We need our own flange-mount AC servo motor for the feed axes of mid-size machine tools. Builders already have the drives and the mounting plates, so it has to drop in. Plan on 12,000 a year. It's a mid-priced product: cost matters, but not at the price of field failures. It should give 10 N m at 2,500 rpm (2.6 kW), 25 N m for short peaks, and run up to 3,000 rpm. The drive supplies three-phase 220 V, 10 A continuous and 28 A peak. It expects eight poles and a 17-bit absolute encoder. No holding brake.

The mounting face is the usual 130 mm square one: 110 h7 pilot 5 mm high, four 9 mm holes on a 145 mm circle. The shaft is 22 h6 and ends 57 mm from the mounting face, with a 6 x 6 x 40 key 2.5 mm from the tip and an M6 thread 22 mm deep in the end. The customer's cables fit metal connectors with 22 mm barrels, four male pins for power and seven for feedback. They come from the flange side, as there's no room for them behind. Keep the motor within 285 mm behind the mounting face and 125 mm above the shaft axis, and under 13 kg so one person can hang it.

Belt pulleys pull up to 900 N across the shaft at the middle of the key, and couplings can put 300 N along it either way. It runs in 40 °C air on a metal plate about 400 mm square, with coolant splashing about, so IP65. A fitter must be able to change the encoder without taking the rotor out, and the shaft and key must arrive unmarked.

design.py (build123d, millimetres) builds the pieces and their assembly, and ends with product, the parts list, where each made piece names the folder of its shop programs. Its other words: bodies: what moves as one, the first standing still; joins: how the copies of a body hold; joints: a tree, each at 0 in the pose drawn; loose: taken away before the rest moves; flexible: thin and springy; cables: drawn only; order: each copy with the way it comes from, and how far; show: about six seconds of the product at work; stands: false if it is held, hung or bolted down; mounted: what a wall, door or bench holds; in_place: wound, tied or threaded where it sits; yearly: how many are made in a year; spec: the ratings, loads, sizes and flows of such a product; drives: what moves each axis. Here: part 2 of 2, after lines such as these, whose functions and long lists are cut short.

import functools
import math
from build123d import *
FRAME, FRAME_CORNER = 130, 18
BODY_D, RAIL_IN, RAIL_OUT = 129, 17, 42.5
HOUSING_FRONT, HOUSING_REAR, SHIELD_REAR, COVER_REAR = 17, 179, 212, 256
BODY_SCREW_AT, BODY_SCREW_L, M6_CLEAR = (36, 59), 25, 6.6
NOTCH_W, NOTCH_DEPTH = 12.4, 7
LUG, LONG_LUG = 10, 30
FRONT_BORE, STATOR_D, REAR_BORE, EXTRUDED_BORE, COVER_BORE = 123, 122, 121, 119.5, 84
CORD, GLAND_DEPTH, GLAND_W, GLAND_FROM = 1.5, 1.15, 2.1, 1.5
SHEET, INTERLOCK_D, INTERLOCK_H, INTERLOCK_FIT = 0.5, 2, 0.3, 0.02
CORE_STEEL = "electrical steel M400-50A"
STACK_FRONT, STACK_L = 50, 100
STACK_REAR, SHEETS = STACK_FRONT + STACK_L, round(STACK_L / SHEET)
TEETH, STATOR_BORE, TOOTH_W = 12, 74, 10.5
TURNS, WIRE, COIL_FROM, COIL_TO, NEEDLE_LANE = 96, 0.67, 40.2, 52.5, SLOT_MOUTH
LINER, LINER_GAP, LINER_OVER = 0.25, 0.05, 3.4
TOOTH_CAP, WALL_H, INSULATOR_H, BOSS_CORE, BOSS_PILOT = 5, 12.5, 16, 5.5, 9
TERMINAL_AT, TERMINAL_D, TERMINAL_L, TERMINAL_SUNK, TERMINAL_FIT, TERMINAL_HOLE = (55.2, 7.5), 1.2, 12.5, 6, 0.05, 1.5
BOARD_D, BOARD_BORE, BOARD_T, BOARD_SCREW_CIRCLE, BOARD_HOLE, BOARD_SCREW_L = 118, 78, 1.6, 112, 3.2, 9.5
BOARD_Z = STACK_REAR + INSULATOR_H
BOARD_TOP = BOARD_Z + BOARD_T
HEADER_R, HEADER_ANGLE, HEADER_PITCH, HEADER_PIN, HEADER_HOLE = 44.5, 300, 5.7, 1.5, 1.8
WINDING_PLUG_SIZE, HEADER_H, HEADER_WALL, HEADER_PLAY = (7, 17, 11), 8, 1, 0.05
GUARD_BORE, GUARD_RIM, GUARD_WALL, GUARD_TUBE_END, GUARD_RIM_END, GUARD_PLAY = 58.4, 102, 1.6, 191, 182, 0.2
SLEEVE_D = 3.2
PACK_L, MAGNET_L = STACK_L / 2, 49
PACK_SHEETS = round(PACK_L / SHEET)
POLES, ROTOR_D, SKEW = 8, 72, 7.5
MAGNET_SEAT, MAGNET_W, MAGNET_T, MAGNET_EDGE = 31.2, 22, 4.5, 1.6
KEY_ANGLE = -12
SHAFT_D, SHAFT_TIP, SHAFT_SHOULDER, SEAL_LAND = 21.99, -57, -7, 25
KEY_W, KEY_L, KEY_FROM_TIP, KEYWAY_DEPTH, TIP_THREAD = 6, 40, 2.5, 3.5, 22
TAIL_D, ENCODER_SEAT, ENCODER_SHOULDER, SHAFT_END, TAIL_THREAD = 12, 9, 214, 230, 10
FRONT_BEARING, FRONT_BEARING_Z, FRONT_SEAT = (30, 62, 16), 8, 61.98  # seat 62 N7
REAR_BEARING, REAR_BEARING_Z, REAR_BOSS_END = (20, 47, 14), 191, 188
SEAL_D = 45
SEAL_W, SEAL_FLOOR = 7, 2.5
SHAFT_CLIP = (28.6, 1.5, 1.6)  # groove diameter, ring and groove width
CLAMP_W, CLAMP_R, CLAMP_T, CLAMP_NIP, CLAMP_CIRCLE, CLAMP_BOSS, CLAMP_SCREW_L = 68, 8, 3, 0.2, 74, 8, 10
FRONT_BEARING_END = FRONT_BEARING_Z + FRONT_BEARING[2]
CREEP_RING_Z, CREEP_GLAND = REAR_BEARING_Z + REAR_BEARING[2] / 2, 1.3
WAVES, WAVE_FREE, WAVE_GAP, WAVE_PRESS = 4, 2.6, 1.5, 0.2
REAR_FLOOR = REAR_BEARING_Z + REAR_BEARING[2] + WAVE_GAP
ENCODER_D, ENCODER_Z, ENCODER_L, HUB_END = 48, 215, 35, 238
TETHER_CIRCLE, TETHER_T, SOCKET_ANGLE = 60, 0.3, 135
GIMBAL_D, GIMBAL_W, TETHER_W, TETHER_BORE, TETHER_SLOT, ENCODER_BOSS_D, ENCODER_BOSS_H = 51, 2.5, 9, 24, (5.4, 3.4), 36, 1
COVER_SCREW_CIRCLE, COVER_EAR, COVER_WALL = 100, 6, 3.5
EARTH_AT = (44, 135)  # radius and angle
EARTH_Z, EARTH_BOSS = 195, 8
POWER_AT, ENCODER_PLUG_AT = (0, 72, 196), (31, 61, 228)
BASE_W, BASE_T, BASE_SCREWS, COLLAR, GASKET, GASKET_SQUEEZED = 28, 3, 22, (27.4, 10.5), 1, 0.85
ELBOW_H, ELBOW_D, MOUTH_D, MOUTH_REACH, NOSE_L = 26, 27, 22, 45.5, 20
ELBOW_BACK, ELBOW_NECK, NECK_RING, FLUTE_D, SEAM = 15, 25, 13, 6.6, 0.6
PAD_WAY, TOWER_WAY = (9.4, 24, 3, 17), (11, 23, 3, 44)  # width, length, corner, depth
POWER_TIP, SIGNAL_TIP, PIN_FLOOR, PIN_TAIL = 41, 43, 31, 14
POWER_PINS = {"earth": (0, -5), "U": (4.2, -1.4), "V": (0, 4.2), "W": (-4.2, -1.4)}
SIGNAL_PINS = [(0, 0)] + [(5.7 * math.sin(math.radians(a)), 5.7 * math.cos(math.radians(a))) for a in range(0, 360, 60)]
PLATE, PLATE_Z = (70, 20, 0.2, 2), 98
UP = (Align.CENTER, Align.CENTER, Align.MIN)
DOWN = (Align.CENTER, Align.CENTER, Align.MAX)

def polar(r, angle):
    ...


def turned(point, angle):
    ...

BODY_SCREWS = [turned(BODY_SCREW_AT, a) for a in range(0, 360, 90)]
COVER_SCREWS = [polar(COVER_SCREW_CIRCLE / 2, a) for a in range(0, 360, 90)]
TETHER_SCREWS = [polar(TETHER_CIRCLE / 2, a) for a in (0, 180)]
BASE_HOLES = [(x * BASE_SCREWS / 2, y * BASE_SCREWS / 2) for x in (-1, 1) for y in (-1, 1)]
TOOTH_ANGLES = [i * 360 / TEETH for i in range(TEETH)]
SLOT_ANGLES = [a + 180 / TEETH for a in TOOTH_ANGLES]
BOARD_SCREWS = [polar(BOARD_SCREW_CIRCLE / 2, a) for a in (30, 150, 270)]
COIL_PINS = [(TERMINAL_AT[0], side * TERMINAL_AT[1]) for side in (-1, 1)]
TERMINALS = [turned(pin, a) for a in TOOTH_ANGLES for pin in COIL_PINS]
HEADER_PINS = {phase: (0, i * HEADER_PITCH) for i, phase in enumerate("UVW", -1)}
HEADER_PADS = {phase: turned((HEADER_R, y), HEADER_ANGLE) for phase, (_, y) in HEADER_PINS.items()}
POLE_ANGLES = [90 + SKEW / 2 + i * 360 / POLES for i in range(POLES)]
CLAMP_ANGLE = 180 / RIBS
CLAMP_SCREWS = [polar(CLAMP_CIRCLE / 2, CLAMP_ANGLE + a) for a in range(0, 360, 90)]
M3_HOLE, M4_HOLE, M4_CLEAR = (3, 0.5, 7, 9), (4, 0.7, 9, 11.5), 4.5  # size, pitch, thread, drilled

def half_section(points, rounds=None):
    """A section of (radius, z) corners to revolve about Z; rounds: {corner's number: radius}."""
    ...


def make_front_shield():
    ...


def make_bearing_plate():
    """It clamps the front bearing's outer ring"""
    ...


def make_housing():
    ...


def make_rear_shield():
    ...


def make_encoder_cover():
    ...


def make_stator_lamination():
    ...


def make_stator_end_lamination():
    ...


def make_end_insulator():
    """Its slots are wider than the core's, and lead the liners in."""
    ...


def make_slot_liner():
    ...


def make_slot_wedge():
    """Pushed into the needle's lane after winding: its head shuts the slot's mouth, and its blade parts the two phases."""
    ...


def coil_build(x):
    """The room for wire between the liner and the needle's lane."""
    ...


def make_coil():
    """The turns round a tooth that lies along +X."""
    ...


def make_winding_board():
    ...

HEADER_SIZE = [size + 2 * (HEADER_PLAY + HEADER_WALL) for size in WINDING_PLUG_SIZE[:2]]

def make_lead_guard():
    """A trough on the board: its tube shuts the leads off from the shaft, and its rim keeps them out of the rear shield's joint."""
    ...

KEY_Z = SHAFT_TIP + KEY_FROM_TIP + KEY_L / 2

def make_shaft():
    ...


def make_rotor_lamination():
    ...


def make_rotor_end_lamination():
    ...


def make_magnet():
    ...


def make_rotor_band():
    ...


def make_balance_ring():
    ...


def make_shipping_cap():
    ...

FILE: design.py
GASKET_W, GASKET_R, GASKET_HOLE, GASKET_SCREW_HOLE = 31.4, 3, 20, 3.2  # the leads' plug passes the hole


def make_connector_gasket():
    with BuildPart() as gasket:
        with BuildSketch():
            RectangleRounded(GASKET_W, GASKET_W, GASKET_R)
            Circle(GASKET_HOLE / 2, mode=Mode.SUBTRACT)
            with Locations(*BASE_HOLES):
                Circle(GASKET_SCREW_HOLE / 2, mode=Mode.SUBTRACT)
        extrude(amount=GASKET)
    return gasket.part


def make_rating_plate():
    with BuildPart() as plate:
        with BuildSketch():
            RectangleRounded(PLATE[0], PLATE[1], PLATE[3])
        extrude(amount=PLATE[2])
    return plate.part


# ---------------------------------------------------------------- bought: connectors (Z up from the base, mouth toward -Y)

def make_connector_base():
    with BuildPart() as base:
        with BuildSketch():
            RectangleRounded(BASE_W, BASE_W, 2.5)
        extrude(amount=BASE_T)
        chamfer(base.edges().group_by(Axis.Z)[-1], 0.2)
        Cylinder(COLLAR[0] / 2, COLLAR[1], align=UP)
        chamfer(base.edges().group_by(Axis.Z)[-1], 0.5)
        Hole(9)
        with Locations((0, 0, BASE_T + 1)):
            Cylinder(10.25, COLLAR[1], align=UP, mode=Mode.SUBTRACT)
        # the collar is fluted for the screw heads, and grooved between them
        with Locations((0, 0, BASE_T)):
            with Locations(*BASE_HOLES):
                Cylinder(FLUTE_D / 2, COLLAR[1], align=UP, mode=Mode.SUBTRACT)
            with PolarLocations(COLLAR[0] / 2, 4, start_angle=15):
                Box(2, 2, COLLAR[1], align=UP, mode=Mode.SUBTRACT)
        with Locations(*BASE_HOLES):
            Hole(GASKET_SCREW_HOLE / 2)
    return base.part


ELBOW_AXIS = Plane(origin=(0, 0, ELBOW_H), x_dir=(1, 0, 0), z_dir=(0, -1, 0))


def elbow_section(inset):
    """Round below, with facets above."""
    r = ELBOW_D / 2 - inset
    facets = [(r, 0), (r - 0.8, 5.5), (r - 4, r - 3), (4.5, r)]
    with BuildSketch(ELBOW_AXIS.offset(MOUTH_REACH - NOSE_L)) as section:
        with BuildLine():
            Polyline(*facets, *[(-x, y) for x, y in reversed(facets)])
            ThreePointArc((-r, 0), (0, -r), (r, 0))
        make_face()
    return section.sketch


def elbow_head(inset):
    """The elbow's body, rounded at the back."""
    with BuildPart() as head:
        extrude(elbow_section(inset), amount=NOSE_L - MOUTH_REACH - ELBOW_BACK - 1)
        with BuildSketch() as plan:
            with Locations((0, ELBOW_BACK - inset)):
                Rectangle(ELBOW_D + 0.2 - 2 * inset, 2 * ELBOW_D, align=(Align.CENTER, Align.MAX))
            fillet(plan.vertices().group_by(Axis.Y)[-1], 10 - inset)
        extrude(amount=2 * ELBOW_H, mode=Mode.INTERSECT)
    return head.part


def elbow_lid(grow):
    """The share of the elbow that is its lid."""
    under = ELBOW_H - ELBOW_D / 2 - 2
    with BuildPart() as lid:
        with BuildSketch(Plane.YZ):
            Polygon((-6.5, ELBOW_H + 6), (-13, ELBOW_H - 2), (-14, under), (ELBOW_D, under), (ELBOW_D, ELBOW_H + 6), align=None)
            offset(amount=grow, kind=Kind.INTERSECTION)
        extrude(amount=ELBOW_D, both=True)
    return lid.part


def make_connector_elbow():
    r, nose, body, neck = ELBOW_D / 2, MOUTH_D / 2, MOUTH_REACH - NOSE_L, ELBOW_NECK / 2
    with BuildPart() as head:
        add(elbow_head(0))
        # the seam of the lid over the wiring room
        add(elbow_lid(SEAM) - elbow_lid(0) - elbow_head(SEAM), mode=Mode.SUBTRACT)
    with BuildPart() as barrel:
        steps = [(nose + 0.2, 0), (nose + 0.2, 1.5), (nose + 1.2, 2), (nose + 1.2, 3.8), (nose + 0.1, 4.2), (nose + 0.1, 5), (nose + 0.7, 5.4),
                 (nose + 0.7, 7), (nose, 7.6), (nose, NOSE_L - 0.5), (nose - 0.4, NOSE_L)]
        revolve(half_section([(0, body), *[(x, body + z) for x, z in steps], (0, MOUTH_REACH)]), Axis.Z)
    with BuildPart() as elbow:
        add(head.part)
        revolve(half_section([(0, BASE_T + 1), (10.25, BASE_T + 1), (10.25, COLLAR[1]), (neck, COLLAR[1]), (neck, NECK_RING - SEAM),
                              (neck - SEAM, NECK_RING - SEAM), (neck - SEAM, NECK_RING), (neck, NECK_RING), (neck, ELBOW_H - 1), (0, ELBOW_H - 1)]), Axis.Z)
        Cylinder(9, ELBOW_H, align=UP, mode=Mode.SUBTRACT)
        with Locations((0, 0, ELBOW_H)):
            Sphere(9.3, mode=Mode.SUBTRACT)
        with Locations(ELBOW_AXIS):
            add(barrel.part)
            Cylinder(9.1, MOUTH_REACH, align=UP, mode=Mode.SUBTRACT)
            with Locations((0, 0, PIN_TAIL + 3)):
                Cylinder(nose - 1, MOUTH_REACH, align=UP, mode=Mode.SUBTRACT)
            # the keys that clock the plug
            with Locations((0, nose - 1, MOUTH_REACH)):
                Box(2.5, 1.6, 0.9, align=DOWN)
            with Locations((1 - nose, 0, MOUTH_REACH), (nose - 1, 0, MOUTH_REACH)):
                Box(1.1, 0.8, 0.9, align=DOWN)
    return elbow.part


def connector_insert(pins, d):
    with BuildPart() as insert:
        with BuildSketch(ELBOW_AXIS.offset(PIN_TAIL + 3)):
            Circle(MOUTH_D / 2 - 1)
            with Locations(*pins):
                Circle(d / 2, mode=Mode.SUBTRACT)
        extrude(amount=MOUTH_REACH - PIN_TAIL - 4)
        with BuildSketch(ELBOW_AXIS.offset(PIN_FLOOR)):
            Circle(MOUTH_D / 2 - 1.6)
        extrude(amount=NOSE_L, mode=Mode.SUBTRACT)
    return insert.part


def make_power_insert():
    return connector_insert(POWER_PINS.values(), 2.4)


def make_signal_insert():
    return connector_insert(SIGNAL_PINS, 1.5)


def contact_pin(d, tip):
    with BuildPart() as pin:
        with BuildSketch(ELBOW_AXIS.offset(PIN_TAIL)):
            Circle(d / 2)
        extrude(amount=tip - PIN_TAIL)
        fillet(pin.edges().group_by(Axis.Y)[0], 0.45 * d)
    return pin.part


def make_power_pin():
    return contact_pin(2.4, POWER_TIP)


def make_signal_pin():
    return contact_pin(1.5, SIGNAL_TIP)


# ---------------------------------------------------------------- bought: the winding's pins, header and plug

LATCH_W, LATCH_H, LATCH_Z, BARB, PLUG_KEY = 4, 1.5, 4.5, 0.4, (1.6, 1, 5)  # key: width, depth, place
CONTACT_D, CONTACT_SUNK, PLUG_TOP = 2.6, 1, HEADER_WALL + WINDING_PLUG_SIZE[2]


def make_terminal_pin():
    with BuildPart() as pin:
        Cylinder(TERMINAL_D / 2, TERMINAL_L, align=UP)
        chamfer(pin.edges().filter_by(GeomType.CIRCLE), 0.4)
    return pin.part


def plug_outline(play, z):
    """A groove off the middle of one side keys the plug."""
    width, depth, place = PLUG_KEY
    with BuildSketch(Plane.XY.offset(z)) as outline:
        RectangleRounded(*[size + 2 * play for size in WINDING_PLUG_SIZE[:2]], 1 + play)
        with Locations((WINDING_PLUG_SIZE[0] / 2, place)):
            Rectangle(2 * (depth - play), width - 2 * play, mode=Mode.SUBTRACT)
    return outline.sketch


def make_winding_header():
    with BuildPart() as header:
        with BuildSketch():
            RectangleRounded(*HEADER_SIZE, 1)
        extrude(amount=HEADER_H)
        extrude(plug_outline(HEADER_PLAY, HEADER_WALL), amount=HEADER_H, mode=Mode.SUBTRACT)
        with Locations(*HEADER_PINS.values()):
            Hole(HEADER_PIN / 2)
        # the latch is a tongue of the inner wall, with a window for the plug's barb
        with Locations((-HEADER_SIZE[0] / 2, 0, LATCH_Z)):
            Box(2 * HEADER_WALL + 0.2, LATCH_W + 0.2, LATCH_H + 0.1, align=UP, mode=Mode.SUBTRACT)
        with Locations(*[(-HEADER_SIZE[0] / 2, side * LATCH_W, HEADER_WALL) for side in (-1, 1)]):
            Box(2 * HEADER_WALL + 0.2, 0.8, HEADER_H, align=UP, mode=Mode.SUBTRACT)
    return header.part


def make_header_pin():
    with BuildPart() as pin:
        with Locations((0, 0, -BOARD_T - 1)):
            Cylinder(HEADER_PIN / 2, BOARD_T + HEADER_H, align=UP)
        chamfer(pin.edges().filter_by(GeomType.CIRCLE), 0.4)
    return pin.part


def make_plug_contact():
    """Its socket takes the header's pin, and its lead is crimped into the other end."""
    with BuildPart() as contact:
        with Locations((0, 0, PLUG_TOP)):
            Cylinder(CONTACT_D / 2, WINDING_PLUG_SIZE[2] - CONTACT_SUNK, align=DOWN)
        Cylinder(HEADER_PIN / 2, HEADER_H - 0.5, align=UP, mode=Mode.SUBTRACT)
    return contact.part


def make_winding_plug():
    side = -WINDING_PLUG_SIZE[0] / 2
    with BuildPart() as plug:
        extrude(plug_outline(0, HEADER_WALL), amount=WINDING_PLUG_SIZE[2])
        chamfer(plug.edges().group_by(Axis.Z)[0], 0.4)
        with BuildSketch(Plane.XZ):
            Polygon((side, LATCH_Z), (side, LATCH_Z + LATCH_H), (side - BARB, LATCH_Z + LATCH_H), align=None)
        extrude(amount=LATCH_W / 2, both=True)
        with Locations(*[(x, y, PLUG_TOP) for x, y in HEADER_PINS.values()]):
            Hole(HEADER_HOLE / 2)
            Hole(CONTACT_D / 2, WINDING_PLUG_SIZE[2] - CONTACT_SUNK)
    return plug.part


# ---------------------------------------------------------------- bought: encoder

SOCKET = Plane(origin=(*polar(ENCODER_D / 2 - 1, SOCKET_ANGLE), ENCODER_PLUG_AT[2]), x_dir=(0, 0, 1), z_dir=(*polar(1, SOCKET_ANGLE), 0))
PLUG_H = 7


def make_encoder_body():
    r, end, boss, face = ENCODER_D / 2, ENCODER_Z + ENCODER_L, ENCODER_BOSS_D / 2, ENCODER_Z + ENCODER_BOSS_H
    with BuildPart() as body:
        revolve(half_section([(7.03, ENCODER_Z), (boss, ENCODER_Z), (boss, face), (r, face), (r, end - 1), (r - 1, end), (5, end), (5, end - 1.5),
                              (r - 1.5, end - 1.5), (r - 1.5, ENCODER_Z + 16), (7.03, ENCODER_Z + 16)]), Axis.Z)
        with Locations(SOCKET):
            Box(13, 6, 5, align=UP)
            with Locations((0, 0, 1)):
                Box(11, 4, 5, align=UP, mode=Mode.SUBTRACT)
                with Locations((0, 2)):
                    Box(2, 1.2, 5, align=UP, mode=Mode.SUBTRACT)
    return body.part


def make_encoder_board():
    with BuildPart() as board:
        with BuildSketch(Plane.XY.offset(HUB_END + 1)):
            Circle(ENCODER_D / 2 - 1.5)
            Circle(5, mode=Mode.SUBTRACT)
        extrude(amount=BOARD_T)
        with Locations((0, 15, HUB_END + 1)):
            Box(8, 7, 2, align=DOWN)
        with Locations((0, 0, HUB_END + 1 + BOARD_T)):
            with PolarLocations(14, 3, start_angle=30):
                Box(7, 7, 1.5, align=UP)
    return board.part


def make_encoder_hub():
    """The hollow shaft with its code disc."""
    disc = HUB_END - 2.5
    with BuildPart() as hub:
        revolve(half_section([(ENCODER_SEAT / 2, ENCODER_SHOULDER), (7, ENCODER_SHOULDER), (7, disc), (20, disc), (20, disc + 1), (7, disc + 1), (7, HUB_END),
                              (M4_CLEAR / 2, HUB_END), (M4_CLEAR / 2, SHAFT_END + 1), (ENCODER_SEAT / 2, SHAFT_END + 1)]), Axis.Z)
    return hub.part


def make_encoder_tether():
    """Its ring hangs on the encoder's boss by two spokes, and stands on two feet square to them; their slots trim the electrical zero."""
    with BuildPart() as tether:
        with BuildSketch(Plane.XY.offset(ENCODER_Z)):
            Circle(GIMBAL_D / 2)
            Rectangle(GIMBAL_D, TETHER_W)
            Circle(GIMBAL_D / 2 - GIMBAL_W, mode=Mode.SUBTRACT)
            Rectangle(TETHER_W, GIMBAL_D - GIMBAL_W)
            Circle(ENCODER_BOSS_D / 2)
            Circle(TETHER_BORE / 2, mode=Mode.SUBTRACT)
        extrude(amount=-TETHER_T)
        with Locations((0, 0, SHIELD_REAR)):
            with PolarLocations(GIMBAL_D / 2, 2):
                Box(TETHER_T, TETHER_W, ENCODER_Z - SHIELD_REAR, align=(Align.MAX, Align.CENTER, Align.MIN))
                Box(TETHER_W, TETHER_W, TETHER_T, align=(Align.MIN, Align.CENTER, Align.MIN))
        with BuildSketch(Plane.XY.offset(SHIELD_REAR)):
            with Locations(*TETHER_SCREWS):
                SlotOverall(*TETHER_SLOT, rotation=90)
        extrude(amount=TETHER_T, mode=Mode.SUBTRACT)
    return tether.part


def make_encoder_plug():
    with BuildPart() as plug:
        with Locations(SOCKET.offset(1)):
            Box(11, 4, PLUG_H - 1, align=UP)
            with Locations((0, 2)):
                Box(2, 1.2, PLUG_H - 1, align=UP)
    return plug.part


# ---------------------------------------------------------------- bought: standard parts

def socket_screw(d, length):
    """ISO 4762."""
    head, key = {3: (5.5, 2.5), 4: (7, 3), 6: (10, 5)}[d]
    with BuildPart() as screw:
        revolve(half_section([(0, -length), (0.38 * d, -length), (d / 2, 0.12 * d - length), (d / 2, 0), (head / 2, 0), (head / 2, 0.9 * d),
                              (head / 2 - 0.1 * d, d), (0, d)]), Axis.Z)
        with BuildSketch(Plane.XY.offset(d)):
            RegularPolygon(key / 2, 6, major_radius=False)
        extrude(amount=-0.55 * d, mode=Mode.SUBTRACT)
    return screw.part


def make_board_screw():
    with BuildPart() as screw:
        revolve(half_section([(0, -BOARD_SCREW_L), (0.3, -BOARD_SCREW_L), (1.45, 2.3 - BOARD_SCREW_L), (1.45, 0), (2.75, 0), (2.75, 1.4),
                              (1.8, 2.4), (0, 2.4)]), Axis.Z)
        with Locations((0, 0, 2.4)):
            with PolarLocations(0, 2, angular_range=180):
                Box(2.8, 0.6, 1.3, align=DOWN, mode=Mode.SUBTRACT)
    return screw.part


def bearing_rings(size, ball, count):
    """The inner ring with its balls, and the outer ring with its shields."""
    bore, outside, width = size
    track, edge = (bore + outside) / 4, 0.6
    inner_land, outer_land = track - 0.3 * ball, track + 0.3 * ball
    with BuildPart() as inner:
        revolve(half_section([(bore / 2 + edge, 0), (inner_land, 0), (inner_land, width), (bore / 2 + edge, width), (bore / 2, width - edge), (bore / 2, edge)]), Axis.Z)
        with Locations((0, 0, width / 2)):
            with PolarLocations(track, count, start_angle=10):
                Sphere(ball / 2)
    with BuildPart() as outer:
        lip = inner_land + 0.05
        side = [(outside / 2, edge), (outside / 2 - edge, 0), (outer_land, 0), (outer_land, 0.4), (lip, 0.4), (lip, 1.4), (outer_land, 1.4)]
        revolve(half_section([*side, *[(r, width - z) for r, z in reversed(side)]]), Axis.Z)
        with Locations((0, 0, width / 2)):
            Torus(track, ball / 2 + 0.03, mode=Mode.SUBTRACT)
    return inner.part, outer.part


def shaft_clip(size):
    """DIN 471."""
    groove, thickness, _ = size
    with BuildPart() as clip:
        with BuildSketch():
            with Locations((0, -0.8)):
                Circle(groove / 2 + 2.7)
            with Locations(*[(x, groove / 2 + 2.2) for x in (-3.4, 3.4)]):
                Circle(2.6)
                Circle(1, mode=Mode.SUBTRACT)
            Circle(groove / 2, mode=Mode.SUBTRACT)
            Rectangle(2, groove, align=(Align.CENTER, Align.MIN), mode=Mode.SUBTRACT)
        extrude(amount=thickness)
    return clip.part


def make_wave_washer():
    bore, outside, strip, waves, steps = 39, REAR_BEARING[1] - 1, 0.5, WAVES, 12
    swing = (WAVE_GAP + WAVE_PRESS - strip) / 2
    with BuildPart() as wave:
        for i in range(steps + 1):
            with BuildSketch(Plane.XZ.rotated((0, 0, i * 360 / waves / steps))):
                with Locations(((bore + outside) / 4, WAVE_GAP - strip / 2 - swing + swing * math.cos(2 * math.pi * i / steps))):
                    Rectangle((outside - bore) / 2, strip)
        loft()
    with BuildPart() as washer:
        with PolarLocations(0, waves):
            add(wave.part)
    return washer.part


def make_lip_seal():
    r, lip = SEAL_D / 2 + 0.1, SEAL_LAND / 2 - 0.2
    with BuildPart() as seal:
        revolve(half_section([(lip + 0.2, 0.3), (lip + 2.3, 0), (lip + 3.2, 0.6), (lip + 4, 1.2), (lip + 5, 0.5), (r - 2.5, 0.5), (r - 2, 0), (r - 0.4, 0),
                              (r, 0.4), (r, SEAL_W - 0.8), (r - 0.5, SEAL_W), (r - 2, SEAL_W), (r - 2, 2.5), (lip + 3, 2.5), (lip + 3, 6),
                              (lip + 1, 6), (lip, 4.8), (lip + 1.2, 2), (lip + 0.2, 0.9)]), Axis.Z)
    return seal.part


def o_ring(bore):
    """The ring that fills a bore of this size."""
    with BuildPart() as ring:
        Torus((bore - CORD) / 2, CORD / 2)
    return ring.part


def make_key():
    with BuildPart() as key:
        with BuildSketch(Plane.ZX):
            SlotOverall(KEY_L, KEY_W)
        extrude(amount=KEY_W)
    return key.part


LUG_T, LUG_BARREL, WASHER_T = 0.8, 11, 0.5


def make_earth_washer():
    """DIN 137, pressed flat."""
    with BuildPart() as washer:
        Cylinder(9 / 2, WASHER_T, align=UP)
        Hole(4.3 / 2)
    return washer.part


def make_earth_lug():
    with BuildPart() as lug:
        with BuildSketch():
            Circle(4)
            Rectangle(LUG_BARREL - 3, 3.6, align=(Align.MIN, Align.CENTER))
            Circle(2.15, mode=Mode.SUBTRACT)
        extrude(amount=LUG_T)
        with BuildSketch(Plane.YZ.offset(LUG_BARREL)):
            with Locations((0, 1.9)):
                Circle(2)
                Circle(1.3, mode=Mode.SUBTRACT)
        extrude(amount=-5.5)
    return lug.part


# ---------------------------------------------------------------- places

AXIS_H = FRAME / 2
MOTOR = Plane(origin=(0, 0, AXIS_H), x_dir=(-1, 0, 0), z_dir=(0, 1, 0)).location
ROTOR = MOTOR * Rot(0, 0, KEY_ANGLE)
OVER = Rot(0, 180, 0)


def placed(x, y, z):
    """A point of the motor in the product's frame."""
    return [-x, z, AXIS_H + y]


SEATS = [Pos(*placed(*at)) for at in (POWER_AT, ENCODER_PLUG_AT)]
POWER, FEEDBACK = BASES = [seat * Pos(0, 0, GASKET_SQUEEZED) for seat in SEATS]
ROWS = [ROTOR * Pos(0, 0, STACK_FRONT), ROTOR * Pos(0, 0, STACK_REAR) * OVER]
MAGNET_ROWS = [row * Pos(0, 0, (PACK_L - MAGNET_L) / 2) for row in ROWS]
HEADER = MOTOR * Rot(0, 0, HEADER_ANGLE) * Pos(HEADER_R, 0, BOARD_TOP)
GLAND = GLAND_FROM + GLAND_W / 2
EARTH = MOTOR * Rot(0, 0, EARTH_AT[1]) * Pos(EARTH_AT[0], 0, EARTH_Z) * Rot(0, 0, 90) * Rot(180, 0, 0)

if __name__ == "__main__":
    stator_lamination, rotor_lamination, rotor_end = make_stator_lamination(), make_rotor_lamination(), make_rotor_end_lamination()
    wedge, terminal, clamp_screw = make_slot_wedge(), make_terminal_pin(), socket_screw(4, CLAMP_SCREW_L)
    header_pin, plug_contact = make_header_pin(), make_plug_contact()
    insulator, liner, coil, magnet, band, ring = make_end_insulator(), make_slot_liner(), make_coil(), make_magnet(), make_rotor_band(), make_balance_ring()
    front_inner, front_outer = bearing_rings(FRONT_BEARING, 9.5, 9)
    rear_inner, rear_outer = bearing_rings(REAR_BEARING, 7.9, 8)
    gasket, base, elbow, power_pin, signal_pin = make_connector_gasket(), make_connector_base(), make_connector_elbow(), make_power_pin(), make_signal_pin()
    body_screw, cover_screw, base_screw, tether_screw, board_screw = socket_screw(6, BODY_SCREW_L), socket_screw(4, 14), socket_screw(3, 8), socket_screw(3, 6), make_board_screw()
    assembly = Compound(children=[
        MOTOR * make_front_shield(),  # Front shield-1
        MOTOR * make_housing(),  # Housing-1
        MOTOR * make_rear_shield(),  # Rear shield-1
        MOTOR * make_encoder_cover(),  # Encoder cover-1
        *[MOTOR * Pos(x, y, NOTCH_DEPTH) * OVER * body_screw for x, y in BODY_SCREWS],  # Body screw
        *[MOTOR * Pos(x, y, HOUSING_REAR + LUG) * body_screw for x, y in BODY_SCREWS],  # Body screw
        *[MOTOR * Pos(x, y, SHIELD_REAR + COVER_EAR) * cover_screw for x, y in COVER_SCREWS],  # Cover screw
        MOTOR * Pos(0, 0, HOUSING_FRONT + GLAND) * o_ring(FRONT_BORE),  # Front O-ring-1
        MOTOR * Pos(0, 0, HOUSING_REAR - GLAND) * o_ring(REAR_BORE),  # Rear O-ring-1
        MOTOR * Pos(0, 0, SHIELD_REAR + GLAND) * o_ring(COVER_BORE),  # Cover O-ring-1
        MOTOR * Pos(0, 0, STACK_FRONT) * make_stator_end_lamination(),  # Stator end lamination-1
        *[MOTOR * Pos(0, 0, STACK_FRONT + i * SHEET) * stator_lamination for i in range(1, SHEETS)],  # Stator lamination
        MOTOR * Pos(0, 0, STACK_FRONT) * OVER * insulator,  # End insulator-1
        MOTOR * Pos(0, 0, STACK_REAR) * insulator,  # End insulator-2
        *[MOTOR * Rot(0, 0, a) * Pos(0, 0, STACK_FRONT - LINER_OVER) * liner for a in SLOT_ANGLES],  # Slot liner
        *[MOTOR * Rot(0, 0, a) * Pos(0, 0, STACK_FRONT + STACK_L / 2) * coil for a in TOOTH_ANGLES],  # Coil
        *[MOTOR * Rot(0, 0, a) * Pos(0, 0, STACK_FRONT + STACK_L / 2) * wedge for a in SLOT_ANGLES],  # Slot wedge
        *[MOTOR * Pos(x, y, STACK_REAR + WALL_H - TERMINAL_SUNK) * terminal for x, y in TERMINALS],  # Terminal pin
        MOTOR * Pos(0, 0, BOARD_Z) * make_winding_board(),  # Winding board-1
        HEADER * make_winding_header(),  # Winding header-1
        *[HEADER * Pos(x, y) * header_pin for x, y in HEADER_PINS.values()],  # Header pin
        HEADER * make_winding_plug(),  # Winding plug-1
        *[HEADER * Pos(x, y) * plug_contact for x, y in HEADER_PINS.values()],  # Plug contact
        MOTOR * Pos(0, 0, BOARD_TOP) * make_lead_guard(),  # Lead guard-1
        *[MOTOR * Pos(x, y, BOARD_TOP + GUARD_WALL) * board_screw for x, y in BOARD_SCREWS],  # Board screw
        ROTOR * make_shaft(),  # Shaft-1
        ROTOR * Pos(0, SHAFT_D / 2 - KEYWAY_DEPTH, KEY_Z) * make_key(),  # Key-1
        *[row * rotor_end for row in ROWS],  # Rotor end lamination
        *[row * Pos(0, 0, i * SHEET) * rotor_lamination for row in ROWS for i in range(1, PACK_SHEETS)],  # Rotor lamination
        *[row * Rot(0, 0, a) * magnet for row in MAGNET_ROWS for a in POLE_ANGLES],  # Magnet
        *[row * band for row in MAGNET_ROWS],  # Rotor band
        *[row * OVER * ring for row in ROWS],  # Balance ring
        ROTOR * Pos(0, 0, FRONT_BEARING_Z) * front_inner,  # Front bearing inner ring-1
        MOTOR * Pos(0, 0, FRONT_BEARING_Z) * front_outer,  # Front bearing outer ring-1
        ROTOR * Pos(0, 0, REAR_BEARING_Z) * rear_inner,  # Rear bearing inner ring-1
        MOTOR * Pos(0, 0, REAR_BEARING_Z) * rear_outer,  # Rear bearing outer ring-1
        ROTOR * Pos(0, 0, FRONT_BEARING_Z - SHAFT_CLIP[1]) * shaft_clip(SHAFT_CLIP),  # Shaft circlip-1
        MOTOR * Pos(0, 0, FRONT_BEARING_END) * Rot(0, 0, CLAMP_ANGLE - 45) * make_bearing_plate(),  # Bearing plate-1
        *[MOTOR * Pos(x, y, FRONT_BEARING_END + CLAMP_T) * clamp_screw for x, y in CLAMP_SCREWS],  # Bearing screw
        MOTOR * Pos(0, 0, CREEP_RING_Z) * o_ring(REAR_BEARING[1] + 2 * CORD),  # Bearing O-ring-1
        MOTOR * Pos(0, 0, REAR_FLOOR - WAVE_GAP) * make_wave_washer(),  # Wave washer-1
        MOTOR * Pos(0, 0, SEAL_FLOOR - SEAL_W) * make_lip_seal(),  # Lip seal-1
        MOTOR * make_encoder_body(),  # Encoder body-1
        MOTOR * make_encoder_board(),  # Encoder board-1
        MOTOR * make_encoder_tether(),  # Encoder tether-1
        ROTOR * make_encoder_hub(),  # Encoder hub-1
        MOTOR * make_encoder_plug(),  # Encoder plug-1
        ROTOR * Pos(0, 0, HUB_END) * socket_screw(4, 16),  # Encoder screw-1
        *[MOTOR * Pos(x, y, SHIELD_REAR + TETHER_T) * tether_screw for x, y in TETHER_SCREWS],  # Tether screw
        EARTH * make_earth_lug(),  # Earth lug-1
        EARTH * Pos(0, 0, LUG_T) * make_earth_washer(),  # Earth washer-1
        EARTH * Pos(0, 0, LUG_T + WASHER_T) * socket_screw(4, 8),  # Earth screw-1
        *[seat * Pos(0, 0, (GASKET_SQUEEZED - GASKET) / 2) * gasket for seat in SEATS],  # Connector gasket
        *[at * Pos(x, y, BASE_T) * base_screw for at in BASES for x, y in BASE_HOLES],  # Connector screw
        POWER * base,  # Power base-1
        POWER * elbow,  # Power elbow-1
        POWER * make_power_insert(),  # Power insert-1
        *[POWER * Pos(x, 0, z) * power_pin for x, z in POWER_PINS.values()],  # Power pin
        FEEDBACK * base,  # Feedback base-1
        FEEDBACK * elbow,  # Feedback elbow-1
        FEEDBACK * make_signal_insert(),  # Feedback insert-1
        *[FEEDBACK * Pos(x, 0, z) * signal_pin for x, z in SIGNAL_PINS],  # Feedback pin
        Pos(-AXIS_H, PLATE_Z, AXIS_H + (RAIL_IN + RAIL_OUT) / 2) * Rot(0, -90, 0) * Rot(0, 0, 90) * make_rating_plate(),  # Rating plate-1
        ROTOR * make_shipping_cap(),  # Shipping cap-1
    ])


# ---------------------------------------------------------------- product


def copies(name, count, first=1):
    return [f"{name}-{i}" for i in range(first, first + count)]


def put(names, way, travel, **more):
    return {"put": [names] if isinstance(names, str) else names, "from": way, "travel": travel, **more}


def stacked(name, sheets, way):
    """A pack as the die stacks it."""
    return {"group": name, "steps": [{"put": sheets[:1]}, *[put(sheet, way, 2) for sheet in sheets[1:]]]}


def heading(x, y, z):
    """A direction of the motor in the product's frame."""
    return [-x, z, y]


FRONT, REAR, TOP = heading(0, 0, -1), heading(0, 0, 1), heading(0, 1, 0)
KEY_SIDE = heading(*polar(1, 90 + KEY_ANGLE), 0)
STATOR_PACK = ["Stator end lamination-1", *copies("Stator lamination", SHEETS - 1)]
FIRST_PACK, SECOND_PACK = ([f"Rotor end lamination-{row + 1}", *copies("Rotor lamination", PACK_SHEETS - 1, 1 + row * (PACK_SHEETS - 1))] for row in (0, 1))
ROTOR_PACK = FIRST_PACK + SECOND_PACK
WEDGES, PINS = copies("Slot wedge", TEETH), copies("Terminal pin", len(TERMINALS))
MAGNETS, COILS, LINERS = copies("Magnet", 2 * POLES), copies("Coil", TEETH), copies("Slot liner", TEETH)
POWER_CONTACTS, FEEDBACK_CONTACTS = copies("Power pin", len(POWER_PINS)), copies("Feedback pin", len(SIGNAL_PINS))
HEADER_CONTACTS, PLUG_CONTACTS = copies("Header pin", len(HEADER_PINS)), copies("Plug contact", len(HEADER_PINS))
BLACK = "#1c1d1f paint"
ENCODER = "optical absolute encoder 17 bit, 48 mm, blind hollow shaft 9 mm, 5 V 0.1 A, 120 C, with tether"
POWER_PLUG = "angled metal receptacle, 22 mm barrel, 28 mm square flange, 4 male pins, 500 V 30 A, IP67"
WINDING_HEADER, WINDING_PLUG = (f"{half}, 3 ways, {HEADER_PITCH} mm pitch, 600 V 30 A, 150 C" for half in ("latching header", "keyed crimp plug"))
FEEDBACK_PLUG = "angled metal receptacle, 22 mm barrel, 28 mm square flange, 7 male pins, 60 V 7 A, IP67"

def to_pin(at, below, pin, across):
    """From below a connector's seat up the elbow to the tail of a pin; across: the lead's place in the neck."""
    x, y, z = at
    return [["frame", placed(x + across[0], y - below, z + across[1]), TOP],
            ["frame", placed(x + across[0], y + GASKET + COLLAR[1], z + across[1]), TOP],
            ["frame", placed(x - pin[0], y + GASKET_SQUEEZED + ELBOW_H + pin[1], z - PIN_TAIL), FRONT]]


def round_axis(r, angle, z, way=1):
    """A point of a lead that runs round the shaft."""
    return ["frame", placed(*polar(r, angle), z), heading(*polar(way, angle + 90), 0)]


def phase_lead(phase, colour, along):
    """In its glass-fibre sleeve from the plug round the guard's tube; the arc lets the rear shield stand 45 off while it is plugged in."""
    start, z = HEADER_PADS[phase], POWER_AT[2] + along
    return {"d": SLEEVE_D, "finish": f"{colour} plastic",
            "through": [["frame", placed(*start, BOARD_TOP + PLUG_TOP), REAR],
                        *[round_axis(HEADER_R, HEADER_ANGLE + turn, z) for turn in (22, 60, 100)],
                        ["frame", placed(12, HEADER_R, z), heading(-1, 0, 0)], *to_pin(POWER_AT, PAD_WAY[3], POWER_PINS[phase], (1.5, along))]}


def earth_lead():
    """From its lug, in a loop of slack, to the first pin."""
    radius, angle = EARTH_AT
    start = ["frame", placed(*turned((radius, LUG_BARREL), angle), EARTH_Z - 1.9), heading(*polar(1, angle + 90), 0)]
    loop = [["frame", placed(*polar(radius, angle + 27), EARTH_Z - 11.5), FRONT], round_axis(radius, angle + 14, EARTH_Z - 21, -1),
            ["frame", placed(-12, 45, POWER_AT[2] - 6), heading(1, 0, 0)]]
    return {"d": 2.6, "finish": "#9ac225 plastic", "through": [start, *loop, *to_pin(POWER_AT, PAD_WAY[3], POWER_PINS["earth"], (-2, -4))]}


def signal_lead(number, colour):
    """From the encoder's plug round its body, which lets the cover come off far enough to unplug it."""
    pin, along = SIGNAL_PINS[number], 1.4 * (number - 3)
    plug, z = ENCODER_D / 2 - 1 + PLUG_H, ENCODER_PLUG_AT[2] + along
    start = ["frame", placed(*polar(plug, SOCKET_ANGLE), z), heading(*polar(1, SOCKET_ANGLE), 0)]
    return {"d": 1, "finish": f"{colour} plastic", "through": [start, *[round_axis(plug + 5, a, z) for a in (SOCKET_ANGLE + 12, 215, 285, 355)],
                                                              *to_pin(ENCODER_PLUG_AT, TOWER_WAY[3] / 2, pin, (-pin[0] / 2, along))]}


def coil_end(angle, pin):
    """From the end turns over the insulator's wall to the wrap on its pin."""
    x, y = COIL_TO - 2, math.copysign(TOOTH_W / 2 - 1.5, pin[1])
    start, wrap = (*turned((x, y), angle), STACK_REAR + TOOTH_CAP + coil_build(x)), (*turned((pin[0] - TERMINAL_D / 2, pin[1]), angle), BOARD_Z - 1.5)
    return {"d": WIRE, "finish": "copper", "through": [["frame", placed(*start), REAR], ["frame", placed(*wrap), heading(*polar(1, angle), 0)]]}


product = {
    "name": "130 mm flange AC servo motor",
    "yearly": 12000,
    "pieces": {
        # the front shield is black all over but for its turned faces
        "Front shield": {"folder": "front_shield", "material": "aluminium A380", "finish": "aluminium", "inside": BLACK},
        "Housing": {"folder": "housing", "material": "aluminium 6063-T6", "finish": BLACK},
        "Rear shield": {"folder": "rear_shield", "material": "aluminium A380", "finish": BLACK},
        "Encoder cover": {"folder": "encoder_cover", "material": "aluminium A380", "finish": BLACK},
        "Shaft": {"folder": "shaft", "material": "steel C45", "finish": "steel"},
        "Bearing plate": {"folder": "bearing_plate", "material": "structural steel S355", "finish": "zinc steel"},
        # both cores come from one strip, which is sold with its insulating varnish (class C5) on both faces
        "Stator lamination": {"folder": "stator_lamination", "material": CORE_STEEL, "finish": "steel"},
        "Stator end lamination": {"folder": "stator_end_lamination", "material": CORE_STEEL, "finish": "steel"},
        "Rotor lamination": {"folder": "rotor_lamination", "material": CORE_STEEL, "finish": "steel"},
        "Rotor end lamination": {"folder": "rotor_end_lamination", "material": CORE_STEEL, "finish": "steel"},
        # the winding reaches about 135 C at rated load in 40 C air, too hot for nylon
        "End insulator": {"folder": "end_insulator", "material": "PPS-GF40", "finish": "#d9c98f plastic"},
        "Slot wedge": {"folder": "slot_wedge", "material": "PPS-GF40", "finish": "#d9c98f plastic"},
        "Lead guard": {"folder": "lead_guard", "material": "PPS-GF40", "finish": "#d9c98f plastic"},
        "Slot liner": {"folder": "slot_liner", "material": "PET", "finish": "#efe9d2 plastic", "flexible": True},
        "Winding board": {"folder": "winding_board", "material": "FR4", "finish": "green plastic"},
        "Balance ring": {"folder": "balance_ring", "material": "aluminium 6061-T6", "finish": "aluminium"},
        "Connector gasket": {"folder": "connector_gasket", "material": "rubber NBR", "finish": "black rubber"},
        "Rating plate": {"folder": "rating_plate", "material": "PET", "finish": "#c8cacc plastic"},
        "Shipping cap": {"folder": "shipping_cap", "material": "LDPE", "finish": "#74bfdf plastic", "flexible": True},
        "Coil": {"bought": f"enamelled copper winding wire {WIRE} mm, class F, {TURNS} turns", "material": "copper", "finish": "copper", "grams": 78},
        "Terminal pin": {"bought": f"terminal pin {TERMINAL_D} x {TERMINAL_L}, tinned brass, knurled", "material": "brass", "finish": "tin", "grams": 0.1},
        "Winding header": {"bought": WINDING_HEADER, "material": "PPS-GF40", "finish": "black plastic", "grams": 1},
        "Header pin": {"bought": WINDING_HEADER, "material": "brass", "finish": "tin", "grams": 0.15},
        "Winding plug": {"bought": WINDING_PLUG, "material": "PPS-GF40", "finish": "black plastic", "grams": 2},
        "Plug contact": {"bought": WINDING_PLUG, "material": "brass", "finish": "tin", "grams": 0.35},
        "Magnet": {"bought": f"NdFeB N38SH magnet, crowned, {MAGNET_L} x {MAGNET_W} x {MAGNET_T}", "material": "NdFeB", "finish": "nickel", "grams": 28.5},
        "Rotor band": {"bought": "glass-fibre banding tape with epoxy", "material": "glass fibre", "finish": "#d8cf9a plastic", "grams": 17},
        # both bearings lie inside the sealed case, behind the lip seal, and have steel shields that do not rub
        "Front bearing inner ring": {"bought": "ball bearing 6206-2Z C3, 30 x 62 x 16, grease for 150 C", "material": "steel", "finish": "steel", "grams": 95},
        "Front bearing outer ring": {"bought": "ball bearing 6206-2Z C3, 30 x 62 x 16, grease for 150 C", "material": "steel", "finish": "steel", "grams": 105},
        "Rear bearing inner ring": {"bought": "ball bearing 6204-2Z, 20 x 47 x 14, grease for 150 C", "material": "steel", "finish": "steel", "grams": 50},
        "Rear bearing outer ring": {"bought": "ball bearing 6204-2Z, 20 x 47 x 14, grease for 150 C", "material": "steel", "finish": "steel", "grams": 55},
        "Shaft circlip": {"bought": "circlip DIN 471 30 x 1.5", "material": "spring steel", "finish": "blackened steel", "grams": 3, "flexible": True},
        "Wave washer": {"bought": f"wave spring washer 46 x 39 x 0.5, {WAVES} waves, free height {WAVE_FREE}, 155 N at {WAVE_GAP}", "material": "spring steel",
                        "finish": "blackened steel", "grams": 2, "flexible": True},
        # the lip runs too hot for nitrile
        "Lip seal": {"bought": "rotary shaft seal TC 25 x 45 x 7, FKM", "material": "rubber FKM", "finish": "#1f2623 rubber", "grams": 12},
        "Front O-ring": {"bought": "ORING 120x1.5"},
        "Rear O-ring": {"bought": "ORING 118x1.5"},
        "Cover O-ring": {"bought": "ORING 81x1.5"},
        "Bearing O-ring": {"bought": "ORING 47x1.5"},
        "Key": {"bought": "parallel key DIN 6885 A 6 x 6 x 40", "material": "steel", "finish": "steel", "grams": 11},
        # the encoder and its plug run as hot as the housing
        "Encoder body": {"bought": ENCODER, "material": "aluminium", "finish": "aluminium", "grams": 70},
        "Encoder board": {"bought": ENCODER, "material": "FR4", "finish": "green plastic", "grams": 8},
        "Encoder tether": {"bought": ENCODER, "material": "stainless steel", "finish": "stainless steel", "grams": 3},
        "Encoder hub": {"bought": ENCODER, "material": "steel", "finish": "steel", "grams": 22},
        "Encoder plug": {"bought": "keyed crimp plug, 7 ways, 1.25 mm pitch, 125 C", "material": "PBT-GF30", "finish": "white plastic", "grams": 1},
        "Power base": {"bought": POWER_PLUG, "material": "zinc", "finish": "nickel", "grams": 18},
        "Power elbow": {"bought": POWER_PLUG, "material": "zinc", "finish": "nickel", "grams": 65},
        "Power insert": {"bought": POWER_PLUG, "material": "PA6", "finish": "black plastic", "grams": 6},
        "Power pin": {"bought": POWER_PLUG, "material": "brass", "finish": "gold", "grams": 1},
        "Feedback base": {"bought": FEEDBACK_PLUG, "material": "zinc", "finish": "nickel", "grams": 18},
        "Feedback elbow": {"bought": FEEDBACK_PLUG, "material": "zinc", "finish": "nickel", "grams": 65},
        "Feedback insert": {"bought": FEEDBACK_PLUG, "material": "PA6", "finish": "black plastic", "grams": 6},
        "Feedback pin": {"bought": FEEDBACK_PLUG, "material": "brass", "finish": "gold", "grams": 0.4},
        "Earth lug": {"bought": "ring terminal M4 for 1.5 mm2 earth wire", "material": "copper", "finish": "tin", "grams": 0.7},
        "Earth washer": {"bought": "DIN137 M4"},
        # all machine screws but the earth screw are set with thread-locking compound, which is not listed as a join
        "Body screw": {"bought": f"ISO4762 M6x{BODY_SCREW_L}", "finish": "blackened steel"},
        "Bearing screw": {"bought": f"ISO4762 M4x{CLAMP_SCREW_L}"},
        "Cover screw": {"bought": "ISO4762 M4x14", "finish": "blackened steel"},
        "Connector screw": {"bought": "ISO4762 M3x8", "finish": "blackened steel"},
        "Tether screw": {"bought": "ISO4762 M3x6"},
        "Encoder screw": {"bought": "ISO4762 M4x16"},
        "Earth screw": {"bought": "ISO4762 M4x8"},
        "Board screw": {"bought": f"TAPPING 2.9x{BOARD_SCREW_L}"},
    },
    "bodies": {
        "frame": ["Housing-1"],
        "rotor": ["Shaft-1", "Key-1", *ROTOR_PACK, *MAGNETS, *copies("Rotor band", 2), *copies("Balance ring", 2), "Front bearing inner ring-1",
                  "Rear bearing inner ring-1", "Shaft circlip-1", "Encoder hub-1", "Encoder screw-1"],
        "cap": ["Shipping cap-1"],
    },
    "joins": [
        # the half-shears hold each pack together from the die on
        *[[a, b, "press"] for pack in (STATOR_PACK, FIRST_PACK, SECOND_PACK) for a, b in zip(pack, pack[1:])],
        # the stator is shrunk into the housing; its varnish bonds insulators, liners, coils and wedges
        *[[sheet, "Housing-1", "press"] for sheet in STATOR_PACK],
        ["End insulator-1", STATOR_PACK[0], "glue"], ["End insulator-2", STATOR_PACK[-1], "glue"],
        *[[liner, coil, "glue"] for liner, coil in zip(LINERS, COILS)],
        *[[wedge, liner, "glue"] for wedge, liner in zip(WEDGES, LINERS)],
        *[[pin, "End insulator-2", "press"] for pin in PINS],
        *[[pin, "Winding board-1", "solder"] for pin in [*PINS, *HEADER_CONTACTS]],
        ["Winding plug-1", "Winding header-1", "snap"],
        *[[coil, insulator, "tie"] for coil in COILS for insulator in copies("End insulator", 2)],
        *[[sheet, "Shaft-1", "press"] for sheet in ROTOR_PACK],
        *[[ring, "Shaft-1", "press"] for ring in copies("Balance ring", 2)],
        # a magnet is bonded to every sheet of its pack; the middle one is named
        *[[magnet, (FIRST_PACK if i < POLES else SECOND_PACK)[PACK_SHEETS // 2], "glue"] for i, magnet in enumerate(MAGNETS)],
        *[[magnet, f"Rotor band-{1 + i // POLES}", "glue"] for i, magnet in enumerate(MAGNETS)],
        ["Key-1", "Shaft-1", "press"],
        ["Front bearing inner ring-1", "Shaft-1", "press"], ["Rear bearing inner ring-1", "Shaft-1", "press"],
        ["Front bearing outer ring-1", "Front shield-1", "press"], ["Shaft circlip-1", "Shaft-1", "snap"],
        ["Lip seal-1", "Front shield-1", "press"],
        # the plug is held by its contacts and a friction latch
        ["Encoder plug-1", "Encoder body-1", "press"],
        ["Rating plate-1", "Housing-1", "glue"],
    ],
    "joints": [
        {"name": "shaft", "type": "hinge", "on": "frame", "moves": "rotor", "at": placed(0, 0, 0), "axis": FRONT},
        {"name": "cap", "type": "slide", "on": "rotor", "moves": "cap", "at": placed(0, 0, SHAFT_TIP), "axis": FRONT, "range": [0, 60], "loose": True},
    ],
    # 2,500 rpm rated and 3,000 at most; 96 turns a coil give 70 V at 1,000 rpm, 210 V at top speed, and 1.0 N m/A when hot
    "drives": [{"joint": "shaft", "by": ["Coil-1", "Magnet-1"], "rated": 10, "peak": 25, "speed": 18000, "brake": False}],
    # Supply rails, all from the drive in its cabinet, which also holds the fuses and the stop circuit:
    #   three phases, 220 V, 10 A rated and 28 A peak: power pins 2, 3, 4, sleeved 180 C leads U, V, W of 1.5 mm2, plug and header,
    #     winding board, terminal pins, four coils in parallel for each phase (0.6 ohm between lines), star point on the board
    #   protective earth: power pin 1, green-yellow lead, ring lug under its own screw in the rear shield
    #   encoder, 5 V 0.1 A and 3.6 V battery: feedback pins 7 and 5, 3 and 2; data pair on 6 and 4; shield on 1; seven leads to the encoder's plug
    #   there is no brake, fan or temperature sensor; the drive limits the heat by current and time
    "cables": [
        phase_lead("U", "red", -0.2), phase_lead("V", "blue", -3.5), phase_lead("W", "black", -6.8), earth_lead(),
        *[signal_lead(number, colour) for number, colour in enumerate(["grey", "red", "black", "blue", "white", "brown", "orange"])],
        *[coil_end(angle, pin) for angle in TOOTH_ANGLES for pin in COIL_PINS],
    ],
    "order": [
        stacked("stator pack", STATOR_PACK, REAR), stacked("first pack", FIRST_PACK, REAR), stacked("second pack", SECOND_PACK, FRONT),
        {"group": "pinned insulator", "steps": [{"put": ["End insulator-2"]}, put(PINS, REAR, 10)]},
        {"group": "board", "steps": [{"put": ["Winding board-1"]}, put(["Winding header-1", *HEADER_CONTACTS], REAR, 10)]},
        {"group": "stator", "steps": [
            {"put": ["@stator pack"]},
            put("End insulator-1", FRONT, 10), put("@pinned insulator", REAR, 10), put(LINERS, FRONT, 130),
            *[{"put": [coil], "in_place": "wound"} for coil in COILS],
            put(WEDGES, FRONT, 135),
            put("@board", REAR, 10), put("Lead guard-1", REAR, 15), put(copies("Board screw", 3), REAR, 35)]},
        {"group": "rotor", "steps": [
            {"put": ["Shaft-1"]},
            put("Balance ring-1", REAR, 195), put("@first pack", REAR, 185), put("@second pack", REAR, 135),
            *[put(magnet, heading(*polar(1, KEY_ANGLE + (a if row == 0 else 180 - a)), 0), 10)
              for row in (0, 1) for magnet, a in zip(MAGNETS[row * POLES:], POLE_ANGLES)],
            put("Balance ring-2", REAR, 85),
            *[{"put": [band], "in_place": "wound"} for band in copies("Rotor band", 2)],
            put(["Rear bearing inner ring-1", "Rear bearing outer ring-1"], REAR, 45)]},
        {"group": "front end", "steps": [
            {"put": ["Front shield-1"]},
            put(["Front bearing inner ring-1", "Front bearing outer ring-1"], REAR, 30),
            put("Bearing plate-1", REAR, 10), put(copies("Bearing screw", 4), REAR, 15),
            put("Front O-ring-1", REAR, 15),
            put("@rotor", REAR, 95),
            put("Shaft circlip-1", FRONT, 70)]},
        {"group": "rear end", "steps": [
            {"put": ["Rear shield-1"]},
            # each connector goes on whole, with its leads and their plug, which passes the way under it
            put("Connector gasket-1", TOP, 10), put("Power base-1", TOP, 10), put(copies("Connector screw", 4), TOP, 20),
            put(["Power elbow-1", "Power insert-1", *POWER_CONTACTS], TOP, 15),
            put("Earth lug-1", FRONT, 30), put("Earth washer-1", FRONT, 30), put("Earth screw-1", FRONT, 35),
            put("Wave washer-1", FRONT, 40), put("Bearing O-ring-1", FRONT, 30),
            put("Rear O-ring-1", FRONT, 12), put("Cover O-ring-1", REAR, 12)]},
        {"group": "cover", "steps": [
            {"put": ["Encoder cover-1"]},
            put("Connector gasket-2", TOP, 10), put("Feedback base-1", TOP, 10), put(copies("Connector screw", 4, 5), TOP, 20),
            put(["Feedback elbow-1", "Feedback insert-1", *FEEDBACK_CONTACTS], TOP, 15)]},
        {"put": ["Housing-1"]},
        put("@stator", FRONT, 180),
        put("@front end", FRONT, 220),
        put(copies("Body screw", 4), FRONT, 35),
        put(["Winding plug-1", *PLUG_CONTACTS], REAR, 15), put("@rear end", REAR, 85),
        put(copies("Body screw", 4, 5), REAR, 30),
        put("Lip seal-1", FRONT, 65),
        put(["Encoder body-1", "Encoder board-1", "Encoder tether-1", "Encoder hub-1"], REAR, 25),
        put("Encoder screw-1", REAR, 35), put(copies("Tether screw", 2), REAR, 45),
        put("Encoder plug-1", heading(*polar(1, SOCKET_ANGLE), 0), 10),
        put("@cover", REAR, 75), put(copies("Cover screw", 4), REAR, 55),
        put("Key-1", KEY_SIDE, 10),
        put("Rating plate-1", heading(1, 0, 0), 10),
        put("Shipping cap-1", FRONT, 55),
    ],
    "show": [{"move": {"cap": 60}, "seconds": 1}, {"move": {"shaft": 90}, "seconds": 0.6}, {"move": {"shaft": 180}, "seconds": 0.6},
             {"move": {"shaft": 90}, "seconds": 0.6}, {"move": {"shaft": 720}, "seconds": 2.2, "steady": True}, {"move": {"cap": 0}, "seconds": 1}],
    "spec": {"grams": 11500, "volts": 220, "watts": 2600, "ip": 65, "mates": [["Front shield-1", "PCD 145"], ["Shaft-1", "M6"]],
             "loads": [{"joint": "shaft", "newton_metres": 25},
                       {"on": "Shaft-1", "newtons": 900, "way": [0, 0, -1], "at": placed(0, 0, KEY_Z)}]},
    "stands": False,
    "mounted": ["Front shield-1"],
}
